Subject: Folding support for fitting equipment in 19-inch racks

Hello,

Our field technicians fit servers, switches and patch panels alone. One hand holds the device while the other looks for the screws. We'd like a folding installation support that hangs on the two front posts and carries the device while its screws go in. We need about 2,000 a year.

The posts follow EIA-310: hole columns 465.1 mm apart, 450 mm clear between posts, 9.5 mm square holes, 44.45 mm units. Post thickness runs from 2 to 5 mm. A crew stays with one type of rack for weeks, so setting the thickness may take a spanner.

Devices weigh up to 50 kg, with their centre of gravity up to 200 mm behind the posts. The support may use only the unit below the device. It should hold the front of the device within 1 mm of its screw height, without scratching it.

Fitting and removal are from the front aisle with the rack running: no tools, under 10 seconds, and no more than 10 N to work any release. It must come off after the device above has been screwed in. Nothing may come loose and fall into live equipment.

Folded, it must fit a bag pocket of 520 x 60 x 50 mm, stay shut by itself and weigh under 1 kg. Technicians would also like to keep a few spare cage nuts, cable ties and straps on it.

It lives in damp vans and works between -20 and 60 °C.

Regards

---

**What 50 kg does at the posts**

Each post takes half the load, 245 N, acting 200 mm behind it. That is 49 N m tipping the support down at the back. The space is one unit, 44.45 mm high, so the couple that resists this is short. With a bearing height of 37 mm, each post face sees 49,000 / 37 = 1.32 kN. The weight is the small force here; the grip on the post is the real problem.

**Two arms, with the rack as the third side**

Two loose brackets would be simple, but each would need its own sideways restraint, and one can be left behind. A folding four-sided frame adds joints and bulk. I choose two arms hinged at the inner end. Once both ends are pinned, the posts fix the angle and no brace is needed.

The angle follows from the bag and the load. At 90 degrees the arms would meet about 216 mm behind the posts, and at 200 mm depth they would stand only some 30 mm apart. At 40 degrees they would be over 630 mm long. At 60 degrees the jaws sit 433 mm from the hinge, and the arms are still 200 mm apart under the centre of gravity.

The price is a roll. At 200 mm depth the arm lies 115 mm inward of its post, so 245 N x 115 mm = 28 N m tries to twist it inward.

**Gripping a post that cannot be lifted off**

Hooks in the square holes are the obvious fixing, but they must be lifted to release, and the device just screwed in sits directly above. So each arm gets a jaw that slips edgewise over the post, and a sprung pin that drops through a square hole. To remove the support, pull both knobs and swing the arms inward together.

A fixed 5 mm jaw on a 2 mm post would leave 3 mm of slack over 40 mm of height, or about 28 mm of droop at the hinge. The gap must therefore adjust. The rear plate is riveted to the arm; the front plate slides along it on two M8 studs. Both flanges are bent 60 degrees, so 1 mm of slide changes the gap by 0.87 mm. The range is 1.5 to 5.4 mm.

At 14 N m each nut pulls about 14 / (0.2 x 0.008) = 8.75 kN. At a friction of 0.15, two nuts hold 2.6 kN on one face, against 1.32 kN x sin 60° = 1.15 kN along the arm.

**Stopping the roll**

The pin bears on the inner side of the square hole and a lip bears on the post's edge. Between them is a 2.8 mm land. The force is 28,300 / 18.5 = 1.53 kN. Sliding the jaw also moves the pin sideways, by 2.25 mm over the full range. A lip fixed to the arm would let that become play, so the lip sits in the sliding jaw's bend and travels with the pin. The play stays at 0.05 mm, or 0.6 mm at the hinge, plus the pin's own play in its barrel. The pin's hole in the fixed jaw is oblong to allow the travel.

**Hard jaws, light arms**

I estimate 500 to 770 MPa in the jaws and lip, still to be tested. Soft stainless would yield. Stainless 420 at 48 HRC yields at about 1,350 MPa and stands the damp. The jaws are 3 mm thick; at 2 mm their bending stress would be 2.25 times as high.

The arms are 2 mm aluminium 5052 channels, 41 mm high, with flanges 11.5 mm wide that give the device a ledge. The largest bending moment is 245 N x 231 mm = 57 N m, about 50 MPa in the channel against some 190 MPa yield. Beyond the flanges the jaw plates carry the bending. Steel arms of this size would add about 0.45 kg and break the 1 kg limit.

**Height within one unit**

The pins go in the unit's middle holes, 22.2 mm up, and settle 1.5 mm onto the bottom of the squares. The arm reaches 20.5 mm either side of that axis, and 3 mm of EPDM rubber lies on top. The device then rests 44.2 mm above the foot of the unit.

**The plunger**

A 6.45 mm pin runs in a barrel screwed into the sliding jaw, M10 x 0.75. The jaw is only 3 mm thick, so a separate collar covers the thread relief and leaves nearly the full thickness for thread. The stroke is 6.2 mm, which draws the tip 0.2 mm clear of the gap. The spring is of stainless 302 wire, as blackened steel would be the first part to rust in a damp van. Its rate is about 0.51 N/mm; compressed 9.9 mm at full pull, it gives 5.1 N. A step on the pin stops the pull before the spring is solid.

**Folding and carrying**

Both arms are one part, the second turned over so that its knuckles fall between those of the first. Folded, the sliding jaws lie face to face, and a magnet in each holds on the other. Each web has four square seats for cage nuts, two tongued openings for ties and four strap slots.

**Making 4,000 of most pieces**

This volume does not repay progressive dies. Arms, jaws and lips are laser cut and bent on a brake. That asks for reliefs where the arm's flanges end, and a 5 mm inside radius on the jaws. The jaws are drilled and tapped soft, then hardened in a fixture. Pins, barrels, knobs and collars are turned; the studs are cold headed. Rubber strips are cut on a steel-rule die. Nuts, washers, blind rivets and magnets are bought, and the springs are coiled to order.

**Assembly**

1. Rivet a fixed jaw to each anodised arm.
2. Bond studs, lip and magnet into each sliding jaw.
3. Put spring and pin into the barrel, and press on the knob.
4. Pass the studs through the arm; add washers and nuts, set the gap and tighten.
5. Screw in the plunger with its collar, and stick on the rubber.
6. Mesh the knuckles, fit the hinge pin and roll its tail over.

**Check against the brief**

- *Posts:* met. The gap covers 2 to 5 mm, and the pin's full diameter crosses the widest gap.
- *50 kg at 200 mm:* the support itself stays below yield on estimates, to be tested. On 2 mm mild steel posts it is missed: the pin may bulge the 2.8 mm land from an estimated 30 to 45 kg. A device could then drop, so taller jaws, a left and a right, must each take a second pin in the unit's top hole, 15.9 mm higher and drawn by the same knob. Sharing evenly, each pin presses its land with 28,300 / (18.5 + 34.4) = 0.53 kN instead of 1.53 kN; load tests on such posts, also with a 450.85 mm opening, must prove a margin above 50 kg.
- *Front within 1 mm of screw height:* met unloaded. The rubber is 0.25 mm below the unit line, about 0.65 mm below a device with the usual 0.4 mm clearance. To be tested under load.
- *Only one unit used:* met at the posts as drawn, by 0.2 mm. Missed at the hinge, where the 0.6 mm of play already passes the line and the load adds an estimated 2 mm at 15 kg and 6 mm at 50 kg. The arms' lower edges must rise toward the hinge by more than 5.5 + 6 + 1.3 - 0.2 = 12.6 mm, which counts the play in a 450.85 mm opening and in the jaws; that shortens the hinge, moves the lower storage openings near it and makes the arms a left and a right part. The rise must start near the posts: 81 mm along the arm it is already 12.8 x 81 / 433 - 0.2 = 2.2 mm, and there the fixed jaw lies only 0.5 mm from the channel's lower bend. So the fixed jaw must be narrowed too, and its strength worked out again. The 6 mm is to be tested on the slimmer arms.
- *No tools, 10 seconds:* no tools, met; time to be tested.
- *Release force:* to be tested. The spring takes 5.1 N, and the pin's friction in post and barrel comes on top. The second pin must share this spring, as two would take 10.2 N.
- *Removal under a fixed device:* the arms swing out without lifting, but the jaws turn as they leave. Halfway off their 14 mm hold this takes 7 x 7 / 375 = 0.13 mm of play, so the gap must be set that much wider than the post, which lowers the hinge by 0.13 x 375 / 37 = 1.3 mm. How freely they then slide off is to be tested.
- *Nothing loose:* to be tested; it rests on tightened nuts and plungers, pressed knobs, the rolled hinge pin and the bonds. The nuts can still be wound right off while the gap is set, so the stud ends must be upset to keep them on.
- *Folded size:* met, 463 x 50 x 44 mm, and 3 to 4 mm longer at the widest gap.
- *Stays shut:* magnets fitted, to be tested.
- *Mass:* met, 0.72 kg.
- *Storage:* seats for eight cage nuts and openings for ties and straps are there; how well they hold is to be tested.
- *No scratches, damp, -20 to 60 °C:* rubber, stainless, anodised and plated parts suit this. To be tested.

Two more weak spots. The curled knuckles are open and give under an estimated 20 N up or down at a free jaw, so both ends must be pinned before loading. A hand can push harder than that, so the knuckles must also be made stronger, with closed or thicker curls, and worked out for the shorter hinge. And a rack opening of 450.85 mm thins the land, which raises the hinge play to 0.475 / 18.5 x 216 = 5.5 mm.

The model that follows still has a single pin at each post, the straight arms, the open knuckles and nuts that can come off. I can't release it until all four are changed.

design.py (build123d, millimetres) builds the pieces and their assembly, and ends with product, the parts list, where each made piece names the folder of its shop programs. Its other words: bodies: what moves as one, the first standing still; joins: how the copies of a body hold; joints: a tree, each at 0 in the pose drawn; holds_by: the pair that keeps a setting, or hand, or load; stops: copies that meet at the end of a range; springs: their two ends; order: each copy with the way it comes from, and how far; show: about six seconds of the product at work; stands: false if it is held, hung or bolted down; mounted: what a wall, door or bench holds; set: formed after fitting; carries: the load of its use; yearly: how many are made in a year; spec: the ratings, loads, sizes and flows of such a product; tools: tool points with their payload.

FILE: design.py
"""Folding installation support for 19-inch racks: two hinged arms, each with a jaw and a sprung pin for one front post."""
from math import atan2, asin, cos, degrees, hypot, radians, sin, tan
from typing import NamedTuple

from build123d import *


# Sheet pieces lie in one frame: x from the hinge along the arm, y across it, z outward from the plane of folding.
RACK_HOLES, RACK_CLEAR, RACK_SQUARE = 465.1, 450, 9.5  # EIA-310
RACK_LAND = (RACK_HOLES - RACK_CLEAR - RACK_SQUARE) / 2  # from a post's edge to its square holes
RATED_KG, RATED_N, LOAD_DEPTH = 50, 490, 200  # the load, and its distance from the posts
OPEN = 24
BEND = 60  # jaw flanges; they lie in one plane with the arms 60 apart
WORKING = 180 - 2 * BEND
SIN, COS = sin(radians(BEND)), cos(radians(BEND))

# Jaws
JAW_T, JAW_H, JAW_CORNER_R = 3, 40, 2.5
JAW_X = 433  # heel of the sliding jaw, from which places on the flanges count
JAW_REACH = 24
GAP, GAP_MAX = 2.2, 5.4  # it closes down to the lip, for posts from 1.5 to 5 thick
JAW_R = 5  # hardening stainless wants a wide bend
PIN_AT = RACK_HOLES / 2 - JAW_X * COS
PIN_HOLE, PIN_HOLE_SPARE = 7.2, 0.3  # oblong, as the pin moves sideways with the setting
STUD_D, STUD_PITCH, STUD_L, STUD_POINT, STUD_X = 8, 1.25, 18, 0.7, (347, 410)
STUD_HEAD, STUD_HEAD_H = 10.5, 1.6  # wide enough to bear on its own, as hardened sheet can't be clinched
STUD_AF, STUD_NECK = 8.1, 7.5  # a hexagon neck keys it in the sliding jaw and runs in the slots
STUD_BELOW = 0.1  # the heads stay under the faces that fold together
STUD_SEAT, STUD_SEAT_L = STUD_HEAD + 0.1, STUD_BELOW + STUD_HEAD_H
STUD_CORNER = STUD_AF / 2 / cos(radians(30))
SLOT_W, SLOT_SPARE, SLOT_R = STUD_AF + 0.2, 0.5, 2
RIVET_D, RIVET_HOLE, RIVET_X, RIVET_Y = 2.4, 2.6, 366.5, 12.3
MAGNET_D, MAGNET_HOLE, MAGNET_AT = 6, 6.2, (328, -5.5)  # flush in the tail, holds on the other jaw when folded
NECK = 16  # half height where the fixed jaw leaves the channel
SHOULDER = [(394, NECK, 4), (402.5, JAW_H / 2, 4)]  # half outlines: x, y, corner radius
FIXED_TAIL = [(332, 13.5, 5), (352, NECK, 60)]
WINDOW = [(364, 5, 0.5), (378, 6.3, 80), (392, 6.3, 0.5)]
SLIDING_TAIL = [(321.5, 10, 1.5), (330, 12.4, 25), (351, 12.4, 15), (359, 9, 10), (386, 9, 25), (407, JAW_H / 2, 25)]

# Arm
ARM_T, ARM_H, ARM_R = 2, 41, 2
ARM_Z = JAW_T
ARM_END = 421  # between the jaws, where the lip takes over
WEB = ARM_H / 2 - ARM_T - ARM_R  # half height of the flat web
FLANGE_W, FLANGE_X, FLANGE_CORNER_R = 11.5, (17.5, 389.5), 1.5
FLANGE_LEG = FLANGE_W - ARM_T - ARM_R
RELIEF_W, RELIEF_Y, RELIEF_SLANT = 2.5, 15.5, 2
HINGE_H, KNUCKLE_PLAY, NOTCH_X, CURL = 36, 0.4, 8, 295
SLOPE_X = (7, 11)  # the corner beside the other arm's end knuckle
KNUCKLE = HINGE_H / 4
KNUCKLES = [(-2 * KNUCKLE, -KNUCKLE - KNUCKLE_PLAY / 2), (KNUCKLE_PLAY / 2, KNUCKLE - KNUCKLE_PLAY / 2)]
CUTOUTS_X = 184.5  # the two groups mirror about this; their places count from it
SQUARES = [(59.5, 6), (74.5, -6)]  # seats for spare cage nuts
TIE_HOOK = [(87.5, 3.1, 0.5), (87.5, 10, 0.5), (103.5, 10, 1.5)]
TIE_TONGUE = [(97, 5.4, 1), (94.5, 5.4, 3), (90, 3.1, 4)]
STRAP_SLOT, STRAP_AT = (20.5, 3.8), (123, 9.8)
STRIP_T, STRIP_W, STRIP_L = 3, 7, 368  # rubber on top; pinned in the middle hole of an EIA-310 unit, it carries the next unit at screw height

# Hinge pin
HINGE_PIN_D, HINGE_PIN_L = 5.7, HINGE_H + 0.3
HINGE_HEAD_D, HINGE_HEAD_H = 10, 1
HINGE_TAIL_D, HINGE_TAIL_H, HINGE_BORE, HINGE_BORE_IN = 8, 0.7, 4.2, 1.5  # a hollow tail, rolled over to a stop

# Plunger: z along the pin, from the sliding jaw's outer face toward the knob
BARREL_D, BARREL_L, BARREL_AF, FLATS_Z = 11.5, 10, 10, 2.5
THREAD_D, THREAD_P, UNDERCUT_D, UNDERCUT_W = 10, 0.75, 9, 1.2  # M10 x 0.75, tapped in the sliding jaw
COLLAR_L, COLLAR_HOLE = 1.5, THREAD_D + 0.05  # a separate collar covers the thread's relief, so that the thread fills the jaw
SPIGOT_D, SPIGOT_L = 8.5, 1.5  # the barrel reaches on into the knob
BORE_D, FLOOR_T, FLOOR_HOLE, PIN_PLAY = 6.5, 1, 4.5, 0.05  # the pin runs in the bore and in the floor
KNOB_D, KNOB_L, KNOB_EDGE, EDGE = 14.5, 5, 0.5, 0.3
RECESS_D, RECESS_L, KNOB_HOLE, KNOB_HOLE_L, KNOB_MOUTH = 9, SPIGOT_L - 0.1, 3.5, 2.8, 0.15
PIN_D, PIN_OUT, PIN_CHAMFER = BORE_D - PIN_PLAY, 6, 0.5  # for the 9.5 square holes of EIA-310 posts
STROKE, STEP_D, STEP_L = PIN_OUT + 0.2, 5.2, 3.5  # the step stops the pull before the spring is solid
STEM_D, PEG_D, PEG_L = FLOOR_HOLE - PIN_PLAY, KNOB_HOLE + 0.025, 2.5  # the knob is pressed on the peg, up to the stem
SPRING_D, SPRING_WIRE, SPRING_COILS, SPRING_FREE = 6.3, 0.45, 3.5, 13.4
SPRING_L = STROKE + STEP_L
TIP_Z, TOP_Z = -JAW_T - PIN_OUT, BARREL_L + SPIGOT_L
FLOOR_Z = TOP_Z - FLOOR_T
SPRING_Z = FLOOR_Z - SPRING_L

# Lip: it lies in the sliding jaw's bend and moves with the pin, so that the two grip the post's land at every setting
LIP_T, LIP_X, TONGUE_W = 1.5, ARM_END + 1.2, 8  # its tongue butts on the outer stud
LIP_TO_PIN = RACK_LAND + PIN_D / 2 + PIN_PLAY
SHUT, WIDE = (LIP_T - GAP) / SIN, (GAP_MAX - GAP) / SIN  # the sliding jaw's travel

# Bought parts
WASHER_D, WASHER_HOLE, WASHER_T = 20, 8.4, 2
NUT_AF, NUT_H = 13, 6.8
RIVET_GRIP = ARM_T + JAW_T
RIVET_HEAD, RIVET_RIM, RIVET_CROWN, RIVET_BULB = 5, 0.35, 1, 3.5
MANDREL_D, MANDREL_HEAD = 1.55, 2.2

UP = (Align.CENTER, Align.CENTER, Align.MIN)
JAW_FACE = Plane((JAW_X, 0, 0), x_dir=(COS, 0, SIN), z_dir=(SIN, 0, -COS))


class Tip(NamedTuple):
    """The bent end of a sheet that lies at height z, `behind` the sliding jaw's outer face, and ends at `reach`."""
    z: float
    t: float
    radius: float
    behind: float
    reach: float
    corner: float

    @property
    def start(self):
        return JAW_X + (self.z * COS - self.behind) / SIN - (self.radius + self.t) * tan(radians(BEND / 2))

    @property
    def root(self):
        return (self.start - JAW_X) * COS + (self.z + self.radius + self.t) * SIN


SLIDING_TIP = Tip(0, JAW_T, JAW_R, 0, JAW_REACH, JAW_CORNER_R)
LIP_TIP = Tip(JAW_T, LIP_T, JAW_R - LIP_T, JAW_T, PIN_AT - LIP_TO_PIN, 0.5)
FIXED_TIP = Tip(ARM_Z + ARM_T, JAW_T, JAW_R, JAW_T + GAP, JAW_REACH, JAW_CORNER_R)
RIVETS = [(RIVET_X, RIVET_Y), (RIVET_X, -RIVET_Y)]
PIN_SLOT = (PIN_AT + (SHUT + WIDE) * COS / 2, PIN_HOLE + PIN_HOLE_SPARE + (WIDE - SHUT) * COS)  # middle, length


def mirrored(corners):
    """A corner on the centre line has no twin."""
    return [(x, -y, r) for x, y, r in corners if y]


def outline(lower, upper=None):
    """A face from its corners (x, y, radius): out along the lower side, which is given mirrored, and back along the upper."""
    corners = mirrored(lower) + (upper or lower)[::-1]
    with BuildSketch() as face:
        Polygon(*[(x, y) for x, y, r in corners], align=None)
        for x, y, r in corners:
            if r:
                fillet(face.vertices().sort_by_distance((x, y, 0))[0], r)
    return face.sketch


def stud_slots(run_on=0):
    """Their outer ends stop the sliding jaw at the widest gap; the arm's outer slot runs on, out of its end."""
    with BuildSketch() as slots:
        for x, more in zip(STUD_X, (0, run_on)):
            back, front = x + SHUT - STUD_CORNER - SLOT_SPARE, x + WIDE + STUD_CORNER + more
            with Locations(((back + front) / 2, 0)):
                RectangleRounded(front - back, SLOT_W, SLOT_R)
    return slots.sketch


def bent_tip(tip):
    along = Axis((0, 0, 0), JAW_FACE.x_dir)
    with BuildPart() as end:
        with BuildSketch(Plane.YZ.offset(tip.start)):
            with Locations((0, tip.z + tip.t / 2)):
                Rectangle(JAW_H, tip.t)
        revolve(axis=Axis((tip.start, 0, tip.z + tip.t + tip.radius), (0, -1, 0)), revolution_arc=BEND)
        extrude(end.faces().sort_by(along)[-1], tip.reach - tip.root)
        fillet(end.faces().sort_by(along)[-1].edges().sort_by(SortBy.LENGTH)[:2], tip.corner)
    return end.part


def arm_web():
    (low, low_top), (high, high_top) = KNUCKLES
    x0, x1 = FLANGE_X
    side = [(x0 - RELIEF_W - RELIEF_SLANT, HINGE_H / 2, 1), (x0 - RELIEF_W, RELIEF_Y, 1), (x0, RELIEF_Y, 0.8), (x0, WEB, 0),
            (x1, WEB, 0), (x1, NECK, 0), *SHOULDER, (ARM_END, JAW_H / 2, 0.5)]
    lower = [(0, high, 0), (NOTCH_X, high, 1), (NOTCH_X, low_top, 1), (0, low_top, 0), (0, low, 0)]
    upper = [(0, high_top, 0), (SLOPE_X[0], high_top, 2), (SLOPE_X[1], HINGE_H / 2, 1)]
    with BuildSketch() as group:
        with Locations(*SQUARES):
            Rectangle(RACK_SQUARE, RACK_SQUARE)
        add(outline(TIE_TONGUE + TIE_HOOK))
        with Locations(STRAP_AT, (STRAP_AT[0], -STRAP_AT[1])):
            SlotOverall(*STRAP_SLOT)
        mirror(about=Plane.YZ)
    with BuildSketch() as web:
        add(outline(mirrored(lower) + side, upper + side))
        with Locations((CUTOUTS_X, 0)):
            add(group.sketch, mode=Mode.SUBTRACT)
        add(stud_slots(run_on=SLOT_W), mode=Mode.SUBTRACT)
    return web.sketch


def make_arm():
    x0, x1 = FLANGE_X
    with BuildPart() as flanges:
        with BuildSketch(Plane.XZ.offset(-WEB)):
            with Locations(((x0 + x1) / 2, ARM_Z + ARM_T / 2)):
                Rectangle(x1 - x0, ARM_T)
        revolve(axis=Axis((0, WEB, ARM_Z + ARM_T + ARM_R), (1, 0, 0)), revolution_arc=90)
        extrude(flanges.faces().sort_by(Axis.Z)[-1], FLANGE_LEG)
        fillet(flanges.edges().filter_by(Axis.Y).group_by(Axis.Z)[-1], FLANGE_CORNER_R)
        mirror(about=Plane.XZ)
    with BuildPart() as arm:
        with BuildSketch(Plane.XY.offset(ARM_Z)):
            add(arm_web())
            with Locations(*RIVETS):
                Circle(RIVET_HOLE / 2, mode=Mode.SUBTRACT)
        extrude(amount=ARM_T)
        add(flanges.part)
        with BuildSketch(Plane.YZ):
            for low, high in KNUCKLES:
                with Locations(((low + high) / 2, ARM_Z + ARM_T / 2)):
                    Rectangle(high - low, ARM_T)
        revolve(axis=Axis((0, 0, 0), (0, -1, 0)), revolution_arc=CURL)
    return arm.part


def fixed_jaw_plate():
    with BuildSketch() as plate:
        add(outline([*FIXED_TAIL, *SHOULDER, (FIXED_TIP.start, JAW_H / 2, 0)]))
        add(outline(WINDOW), mode=Mode.SUBTRACT)
        add(stud_slots(), mode=Mode.SUBTRACT)
    return plate.sketch


def make_fixed_jaw():
    with BuildPart() as jaw:
        with BuildSketch(Plane.XY.offset(FIXED_TIP.z)):
            add(fixed_jaw_plate())
            with Locations(*RIVETS):
                Circle(RIVET_HOLE / 2, mode=Mode.SUBTRACT)
        extrude(amount=JAW_T)
        add(bent_tip(FIXED_TIP))
        with BuildSketch(JAW_FACE.offset(-FIXED_TIP.behind)):
            with Locations((PIN_SLOT[0], 0)):
                SlotOverall(PIN_SLOT[1], PIN_HOLE)
        extrude(amount=-JAW_T, mode=Mode.SUBTRACT)
    return jaw.part


def sliding_jaw_plate():
    with BuildSketch() as hexagons:
        with Locations(*[(x, 0) for x in STUD_X]):
            RegularPolygon(SLOT_W / 2, 6, major_radius=False)
        fillet(hexagons.vertices(), 0.5)
    with BuildSketch() as plate:
        add(outline([*SLIDING_TAIL, (SLIDING_TIP.start, JAW_H / 2, 0)]))
        with Locations(MAGNET_AT):
            Circle(MAGNET_HOLE / 2, mode=Mode.SUBTRACT)
        add(hexagons.sketch, mode=Mode.SUBTRACT)
    return plate.sketch


def make_sliding_jaw():
    with BuildPart() as jaw:
        with BuildSketch():
            add(sliding_jaw_plate())
        extrude(amount=JAW_T)
        with Locations(*[(x, 0) for x in STUD_X]):
            Cylinder(STUD_SEAT / 2, STUD_SEAT_L, align=UP, mode=Mode.SUBTRACT)
        add(bent_tip(SLIDING_TIP))
        with BuildSketch(JAW_FACE):
            with Locations((PIN_AT, 0)):
                Circle(THREAD_D / 2)
        extrude(amount=-JAW_T, mode=Mode.SUBTRACT)
    return jaw.part


def lip_plate():
    """The notch in its tongue fits a corner of the stud's neck."""
    notch = STUD_X[1] + STUD_CORNER
    return outline([(notch, 0, 0), (notch - TONGUE_W / 2 * tan(radians(30)), TONGUE_W / 2, 0.5),
                    (LIP_X, TONGUE_W / 2, 0.5), (LIP_X, JAW_H / 2, 0.5), (LIP_TIP.start, JAW_H / 2, 0)])


def make_lip():
    with BuildPart() as lip:
        with BuildSketch(Plane.XY.offset(LIP_TIP.z)):
            add(lip_plate())
        extrude(amount=LIP_T)
        add(bent_tip(LIP_TIP))
    return lip.part


def turned(*profile):
    """A round piece from its half section, as (diameter, z)."""
    with BuildPart() as piece:
        with BuildSketch(Plane.XZ):
            Polygon(*[(d / 2, z) for d, z in profile], align=None)
        revolve(axis=Axis.Z)
    return piece.part


def make_collar():
    with BuildPart() as collar:
        Cylinder(BARREL_D / 2, COLLAR_L, align=UP)
        Hole(COLLAR_HOLE / 2)
    return collar.part


def make_barrel():
    with BuildPart() as barrel:
        add(turned((BORE_D, -JAW_T), (UNDERCUT_D, -JAW_T), (THREAD_D, -JAW_T + (THREAD_D - UNDERCUT_D) / 2), (THREAD_D, COLLAR_L - UNDERCUT_W),
                   (UNDERCUT_D, COLLAR_L - UNDERCUT_W), (UNDERCUT_D, COLLAR_L), (BARREL_D, COLLAR_L), (BARREL_D, BARREL_L),
                   (SPIGOT_D, BARREL_L), (SPIGOT_D, TOP_Z), (FLOOR_HOLE, TOP_Z), (FLOOR_HOLE, FLOOR_Z), (BORE_D, FLOOR_Z)))
        with Locations(*[(0, side * (BARREL_AF + BARREL_D) / 2, FLATS_Z) for side in (1, -1)]):
            Box(BARREL_D, BARREL_D, BARREL_L, align=UP, mode=Mode.SUBTRACT)  # spanner flats
    return barrel.part


def make_locking_pin():
    step, end = SPRING_Z + STEP_L, TOP_Z + PEG_L
    return turned((0, TIP_Z), (PIN_D - 2 * PIN_CHAMFER, TIP_Z), (PIN_D, TIP_Z + PIN_CHAMFER), (PIN_D, SPRING_Z), (STEP_D, SPRING_Z), (STEP_D, step),
                  (STEM_D, step), (STEM_D, TOP_Z), (PEG_D, TOP_Z), (PEG_D, end - EDGE), (PEG_D - EDGE, end), (0, end))


def make_knob():
    with BuildPart() as knob:
        Cylinder(KNOB_D / 2, KNOB_L, align=UP)
        chamfer(knob.edges().filter_by(GeomType.CIRCLE), KNOB_EDGE)
        Cylinder(RECESS_D / 2, RECESS_L, align=UP, mode=Mode.SUBTRACT)
        Cylinder(KNOB_HOLE / 2, RECESS_L + KNOB_HOLE_L, align=UP, mode=Mode.SUBTRACT)
        chamfer(knob.edges().filter_by(GeomType.CIRCLE).group_by(SortBy.RADIUS)[0].sort_by(Axis.Z)[0], KNOB_MOUTH)
    return knob.part


def make_spring():
    with BuildPart() as spring:
        Cylinder(SPRING_D / 2, SPRING_L, align=UP)
        Hole(SPRING_D / 2 - SPRING_WIRE)
    return spring.part


def make_hinge_pin(rolled=True):
    """The head bears on z = 0. Before it is rolled over, the tail is a plain tube of the same volume."""
    tail_d = HINGE_TAIL_D if rolled else HINGE_PIN_D
    tail_l = HINGE_TAIL_H * (HINGE_TAIL_D ** 2 - HINGE_BORE ** 2) / (tail_d ** 2 - HINGE_BORE ** 2)
    with BuildPart() as pin:
        Cylinder(HINGE_HEAD_D / 2, HINGE_HEAD_H, align=UP)
        chamfer(pin.edges().sort_by(Axis.Z)[-1], EDGE)
        with Locations((0, 0, -HINGE_PIN_L)):
            Cylinder(HINGE_PIN_D / 2, HINGE_PIN_L, align=UP)
        with Locations((0, 0, -HINGE_PIN_L - tail_l)):
            Cylinder(tail_d / 2, tail_l, align=UP)
            Cylinder(HINGE_BORE / 2, tail_l + HINGE_BORE_IN, align=UP, mode=Mode.SUBTRACT)
    return pin.part


def make_stud():
    """Its flat head lies sunk in the sliding jaw and takes the nut's pull; the neck takes the nut's torque."""
    with BuildPart() as stud:
        Cylinder(STUD_D / 2, STUD_L, align=UP)
        chamfer(stud.edges().sort_by(Axis.Z)[-1], STUD_POINT)
        with BuildSketch():
            RegularPolygon(STUD_AF / 2, 6, major_radius=False)
        extrude(amount=STUD_NECK)
        Cylinder(STUD_HEAD / 2, STUD_HEAD_H, align=UP)
    return stud.part


def make_rubber_strip():
    with BuildPart() as strip:
        with BuildSketch():
            RectangleRounded(STRIP_L, STRIP_W, FLANGE_CORNER_R)
        extrude(amount=STRIP_T)
    return strip.part


def make_washer():
    with BuildPart() as washer:
        Cylinder(WASHER_D / 2, WASHER_T, align=UP)
        fillet(washer.edges().sort_by(Axis.Z)[-1], 0.5)
        Hole(WASHER_HOLE / 2)
    return washer.part


def make_nut():
    with BuildPart() as nut:
        with BuildSketch():
            RegularPolygon(NUT_AF / 2, 6, major_radius=False)
        extrude(amount=NUT_H)
        add(turned((STUD_D, 0), (NUT_AF, 0), (NUT_AF + 3, 1), (NUT_AF + 3, NUT_H - 1), (NUT_AF, NUT_H), (STUD_D, NUT_H)), mode=Mode.INTERSECT)
    return nut.part


def make_rivet():
    """As set: the head bears on z = 0, and the blind end swells behind the grip."""
    bore, shank, head, end = MANDREL_D / 2, RIVET_D / 2, RIVET_HEAD / 2, RIVET_GRIP + RIVET_D
    with BuildPart() as rivet:
        with BuildSketch(Plane.XZ):
            with BuildLine():
                Polyline((head, -RIVET_RIM), (head, 0), (shank, 0), (shank, RIVET_GRIP))
                ThreePointArc((shank, RIVET_GRIP), (RIVET_BULB / 2, RIVET_GRIP + shank), (shank, end))
                Polyline((shank, end), (bore, end), (bore, -RIVET_CROWN))
                RadiusArc((bore, -RIVET_CROWN), (head, -RIVET_RIM), -RIVET_HEAD)
            make_face()
        revolve(axis=Axis.Z)
        Cylinder(bore, end, align=UP)  # the mandrel, broken off inside the head
        with Locations((0, 0, end)):
            Cylinder(MANDREL_HEAD / 2, MANDREL_HEAD / 2, align=UP)
        fillet(rivet.edges().sort_by(Axis.Z)[-1], MANDREL_HEAD / 4)
    return rivet.part


def make_magnet():
    with BuildPart() as magnet:
        Cylinder(MAGNET_D / 2, JAW_T, align=UP)
        chamfer(magnet.edges().filter_by(GeomType.CIRCLE), 0.2)
    return magnet.part


MID = ARM_H / 2
YAWS = [Pos(0, 0, MID) * Rot(0, 0, -OPEN / 2), Pos(0, 0, MID) * Rot(0, 0, OPEN / 2)]
ARMS = [YAWS[0] * Rot(90, 0, 0), YAWS[1] * Rot(-90, 0, 0)]  # near, far: the same arm turned over
PLUNGERS = [arm * JAW_FACE.location * Pos(PIN_AT, 0, 0) for arm in ARMS]
STUDS = [arm * Pos(x, 0, 0) for arm in ARMS for x in STUD_X]
RIVET_SEATS = [arm * Pos(x, y, ARM_Z) for arm in ARMS for x, y in RIVETS]
STRIPS = [yaw * Pos(sum(FLANGE_X) / 2, side * (ARM_Z + FLANGE_W - FLANGE_LEG / 2), ARM_H / 2) for yaw, side in zip(YAWS, (-1, 1))]
WASHER_Z = FIXED_TIP.z + JAW_T

if __name__ == "__main__":
    arm, fixed_jaw, sliding_jaw, lip, strip = make_arm(), make_fixed_jaw(), make_sliding_jaw(), make_lip(), make_rubber_strip()
    collar, barrel, locking_pin, knob, spring = make_collar(), make_barrel(), make_locking_pin(), make_knob(), make_spring()
    stud, washer, nut, rivet, magnet = make_stud(), make_washer(), make_nut(), make_rivet(), make_magnet()
    assembly = Compound(children=[
        *[place * arm for place in ARMS],  # Arm
        Pos(0, 0, MID + HINGE_PIN_L - HINGE_H / 2) * make_hinge_pin(),  # Hinge pin-1
        *[place * fixed_jaw for place in ARMS],  # Fixed jaw
        *[place * rivet for place in RIVET_SEATS],  # Rivet
        *[place * sliding_jaw for place in ARMS],  # Sliding jaw
        *[place * lip for place in ARMS],  # Lip
        *[place * Pos(*MAGNET_AT) * magnet for place in ARMS],  # Magnet
        *[place * Pos(0, 0, STUD_BELOW) * stud for place in STUDS],  # Stud
        *[place * Pos(0, 0, WASHER_Z) * washer for place in STUDS],  # Washer
        *[place * Pos(0, 0, WASHER_Z + WASHER_T) * nut for place in STUDS],  # Nut
        *[place * collar for place in PLUNGERS],  # Collar
        *[place * barrel for place in PLUNGERS],  # Barrel
        *[place * locking_pin for place in PLUNGERS],  # Locking pin
        *[place * Pos(0, 0, SPRING_Z) * spring for place in PLUNGERS],  # Spring
        *[place * Pos(0, 0, TOP_Z - RECESS_L) * knob for place in PLUNGERS],  # Knob
        *[place * strip for place in STRIPS],  # Rubber strip
    ])


BEARING_Y = JAW_H / 2 - 1.5  # where jaws and lip bear on the post
TIPPING = RATED_N / 2 * LOAD_DEPTH
JAW_N, LIP_N = TIPPING / (2 * BEARING_Y), TIPPING * COS / SIN / BEARING_Y
PIN_FORCE = Vector(LIP_N, 0, RATED_N / 2)


def point(place, x=0, y=0, z=0):
    return list((place * Pos(x, y, z)).position)


def way(place, x=0, y=0, z=0):
    return list((place * Pos(x, y, z)).position - place.position)

def side_of(n, name):
    """The entries of product for one arm with its jaw and plunger."""
    arm, plunger, pair = ARMS[n - 1], PLUNGERS[n - 1], (2 * n - 1, 2 * n)
    out, inward, pull, push = way(arm, z=1), way(arm, z=-1), way(plunger, z=1), way(plunger, z=-1)

    def both(piece):
        return [f"{piece}-{k}" for k in pair]

    return {
        "bodies": {f"{name} arm": [f"Arm-{n}", f"Fixed jaw-{n}", f"Rubber strip-{n}", *both("Rivet")],
                   f"{name} jaw": [f"Sliding jaw-{n}", f"Lip-{n}", f"Magnet-{n}", f"Collar-{n}", f"Barrel-{n}", f"Spring-{n}", *both("Stud"), *both("Washer")],
                   **{f"nut {k}": [f"Nut-{k}"] for k in pair},
                   f"{name} pin": [f"Locking pin-{n}", f"Knob-{n}"]},
        "joins": [[f"Rubber strip-{n}", f"Arm-{n}", "glue"], [f"Magnet-{n}", f"Sliding jaw-{n}", "glue"], [f"Knob-{n}", f"Locking pin-{n}", "press"],
                  [f"Lip-{n}", f"Sliding jaw-{n}", "glue"],  # bonded in place; the jaw's bend and the stud take the post's push
                  *[[stud, f"Sliding jaw-{n}", "glue"] for stud in both("Stud")]],  # retaining compound only keeps them in while the nuts are off
        "joints": [{"name": f"{name} gap", "type": "slide", "on": f"{name} arm", "moves": f"{name} jaw", "at": point(arm, STUD_X[1]), "axis": way(arm, x=1),
                    "range": [SHUT, WIDE], "after": {f"nut {k}": 180 for k in pair}, "holds_by": [f"Washer-{2 * n}", f"Fixed jaw-{n}"]},
                   *[{"name": f"nut {k}", "type": "screw", "on": f"{name} jaw", "moves": f"nut {k}", "at": point(STUDS[k - 1]), "axis": out, "pitch": STUD_PITCH,
                      "range": [0, 360 * (STUD_BELOW + STUD_L - WASHER_Z - WASHER_T) / STUD_PITCH], "comes_out": True} for k in pair],
                   {"name": f"{name} pull", "type": "slide", "on": f"{name} jaw", "moves": f"{name} pin", "at": point(plunger), "axis": pull, "range": [0, STROKE]}],
        "stops": [{"joint": f"{name} gap", "at": SHUT, "between": [f"Lip-{n}", f"Fixed jaw-{n}"]},
                  {"joint": f"{name} gap", "at": WIDE, "between": [f"Stud-{2 * n}", f"Fixed jaw-{n}"]},
                  {"joint": f"{name} pull", "at": 0, "between": [f"Knob-{n}", f"Barrel-{n}"]},
                  {"joint": f"{name} pull", "at": STROKE, "between": [f"Locking pin-{n}", f"Barrel-{n}"]}],
        "loads": [  # what a post puts on its jaws, lip and pin at the rated load
            {"on": f"Sliding jaw-{n}", "newtons": JAW_N, "way": pull, "at": list(Vector(point(plunger, -LIP_TO_PIN, 0, -JAW_T)) + (0, 0, BEARING_Y))},
            {"on": f"Fixed jaw-{n}", "newtons": JAW_N, "way": push, "at": list(Vector(point(plunger, -LIP_TO_PIN, 0, -JAW_T - GAP)) - (0, 0, BEARING_Y))},
            {"on": f"Lip-{n}", "newtons": LIP_N, "way": way(plunger, x=-1), "at": list(Vector(point(plunger, -LIP_TO_PIN, 0, -JAW_T - LIP_T / 2)) - (0, 0, BEARING_Y))},
            {"on": f"Locking pin-{n}", "newtons": PIN_FORCE.length, "way": list((Vector(way(plunger, x=PIN_FORCE.X)) + (0, 0, PIN_FORCE.Z)).normalized()),
             "at": point(plunger, z=-JAW_T - GAP / 2)}],
        "springs": [{"copy": f"Spring-{n}", "from": [f"{name} jaw", point(plunger, z=FLOOR_Z)], "to": [f"{name} pin", point(plunger, z=SPRING_Z)]}],
        "order": [
            {"group": f"{name} plunger", "steps": [
                {"put": [f"Barrel-{n}"]},
                {"put": [f"Spring-{n}"], "from": push, "travel": 20},
                {"put": [f"Locking pin-{n}"], "from": push, "travel": 25},
                {"put": [f"Knob-{n}"], "from": pull, "travel": 10},
                {"put": [f"Collar-{n}"], "from": push, "travel": 15}]},
            {"group": f"{name} jaw", "steps": [
                {"put": [f"Sliding jaw-{n}"]},
                {"put": both("Stud"), "from": inward, "travel": 25},
                {"put": [f"Lip-{n}"], "from": out, "travel": 25},
                {"put": [f"Magnet-{n}"], "from": inward, "travel": 10}]},
            {"group": f"{name} arm", "steps": [
                {"put": [f"Arm-{n}"]},
                {"put": [f"Fixed jaw-{n}"], "from": out, "travel": 30},
                {"put": both("Rivet"), "from": inward, "travel": 15},
                {"put": [f"@{name} jaw"], "from": inward, "travel": 30},
                {"put": both("Washer"), "from": out, "travel": 20},
                {"put": both("Nut"), "from": out, "travel": 20},
                {"put": [f"@{name} plunger"], "from": pull, "travel": 15},
                {"put": [f"Rubber strip-{n}"], "from": [0, 0, 1], "travel": 10}]}],
    }


NEAR, FAR = side_of(1, "near"), side_of(2, "far")
CORNER_X, CORNER_Z = FLANGE_X[0] + FLANGE_CORNER_R, ARM_Z + FLANGE_W - FLANGE_CORNER_R
WIDEST = 360 - 2 * degrees(atan2(CORNER_Z, CORNER_X) + asin(FLANGE_CORNER_R / hypot(CORNER_X, CORNER_Z)))  # the flanges' corners meet, far past any use; no stop to lean on

product = {
    "name": "Folding installation support for 19-inch racks",
    "yearly": 2000,
    "pieces": {
        "Arm": {"folder": "arm", "material": "aluminium 5052-H32", "finish": "black anodised"},
        "Fixed jaw": {"folder": "fixed_jaw", "material": "stainless steel 420", "finish": "stainless steel"},
        "Sliding jaw": {"folder": "sliding_jaw", "material": "stainless steel 420", "finish": "stainless steel",  # hardened; the magnets hold on it
                        "threads": [{"male": False, "d": THREAD_D, "pitch": THREAD_P, "from": point(JAW_FACE.location, PIN_AT), "to": point(JAW_FACE.location, PIN_AT, z=-JAW_T)}]},
        "Lip": {"folder": "lip", "material": "stainless steel 420", "finish": "blackened steel"},
        "Hinge pin": {"folder": "hinge_pin", "material": "stainless steel 304", "finish": "stainless steel", "set": True},
        "Collar": {"folder": "collar", "material": "stainless steel 420", "finish": "stainless steel"},  # hardened, so that the barrel does not gall on it
        "Barrel": {"folder": "barrel", "material": "stainless steel 303", "finish": "stainless steel",  # tightened to 5 N m
                   "threads": [{"male": True, "d": THREAD_D, "pitch": THREAD_P, "from": [0, 0, -JAW_T], "to": [0, 0, COLLAR_L - UNDERCUT_W]}]},
        "Locking pin": {"folder": "locking_pin", "material": "stainless steel 420", "finish": "stainless steel"},
        "Knob": {"folder": "knob", "material": "stainless steel 303", "finish": "stainless steel"},
        "Spring": {"folder": "spring", "material": "stainless steel 302", "finish": "stainless steel"},
        "Rubber strip": {"folder": "rubber_strip", "material": "rubber EPDM", "finish": "black rubber"},
        "Stud": {"folder": "stud", "material": "bolt steel 23MnB4", "finish": "zinc steel",
                 "threads": [{"male": True, "d": STUD_D, "pitch": STUD_PITCH, "from": [0, 0, STUD_NECK], "to": [0, 0, STUD_L]}]},
        "Washer": {"bought": "washer M8, 8.4 x 20 x 2", "material": "mild steel", "finish": "zinc steel", "grams": 4},
        "Nut": {"bought": "ISO4032 M8"},  # tightened to 14 N m
        "Rivet": {"bought": "blind rivet 2.4 x 8, dome, aluminium, grip 4 to 6", "material": "aluminium AlMg3.5", "finish": "aluminium", "grams": 0.23, "set": True},
        "Magnet": {"bought": "MAGNET 6x3"},  # grade N42H, for 100 C
    },
    "bodies": {**FAR["bodies"], **NEAR["bodies"], "near arm": NEAR["bodies"]["near arm"] + ["Hinge pin-1"]},
    "joins": [["Hinge pin-1", "Arm-1", "stake"], *NEAR["joins"], *FAR["joins"]],  # the rolled pin is captive, and turns in both arms
    "joints": [{"name": "open", "type": "hinge", "on": "far arm", "moves": "near arm", "at": [0, 0, MID], "axis": [0, 0, -1],
                "range": [-OPEN, WIDEST - OPEN], "holds_by": "hand"},  # free between; magnets hold it folded, the rack holds it open
               *NEAR["joints"], *FAR["joints"]],
    "stops": [{"joint": "open", "at": -OPEN, "between": ["Sliding jaw-1", "Sliding jaw-2"]},
              {"joint": "open", "at": WIDEST - OPEN, "between": ["Arm-1", "Arm-2"]}, *NEAR["stops"], *FAR["stops"]],
    "springs": NEAR["springs"] + FAR["springs"],
    "order": [*FAR["order"], *NEAR["order"], {"put": ["@far arm"]},
              {"put": ["@near arm"], "from": way(ARMS[0], x=1), "travel": 30},
              {"put": ["Hinge pin-1"], "from": [0, 0, 1], "travel": 45}],
    "show": [{"move": {"open": -OPEN}, "seconds": 1},
             {"move": {"open": WORKING - OPEN}, "seconds": 1.3},
             {"move": {"near pull": STROKE, "far pull": STROKE}, "seconds": 0.8},
             {"move": {"near pull": 0, "far pull": 0}, "seconds": 0.4},
             {"move": {"open": 0}, "seconds": 1},
             {"move": {"nut 1": 180, "nut 2": 180}, "seconds": 0.5},
             {"move": {"near gap": WIDE}, "seconds": 0.5},
             {"move": {"near gap": 0}, "seconds": 0.4},
             {"move": {"nut 1": 0, "nut 2": 0}, "seconds": 0.4}],
    "carries": [{"on": ["Arm-1", "Arm-2"], "newtons": RATED_N}],
    "stands": False, "mounted": ["Fixed jaw-1", "Sliding jaw-1", "Fixed jaw-2", "Sliding jaw-2"],  # in use it hangs on two posts, whose forces stand under loads
    "spec": {"grams": 720, "rated_kg": RATED_KG,
             "mates": [["Fixed jaw-1", "rack 19 rail"], ["Fixed jaw-2", "rack 19 rail"]],  # one pin in each front post, 465.1 apart when open
             "loads": NEAR["loads"] + FAR["loads"],
             "swap": {"pull": [1, 0, 0], "grip": "Knob-1", "release": "near pull", "tools": False}},  # each knob is pulled and its arm swung off the post, then it comes out to the aisle
}
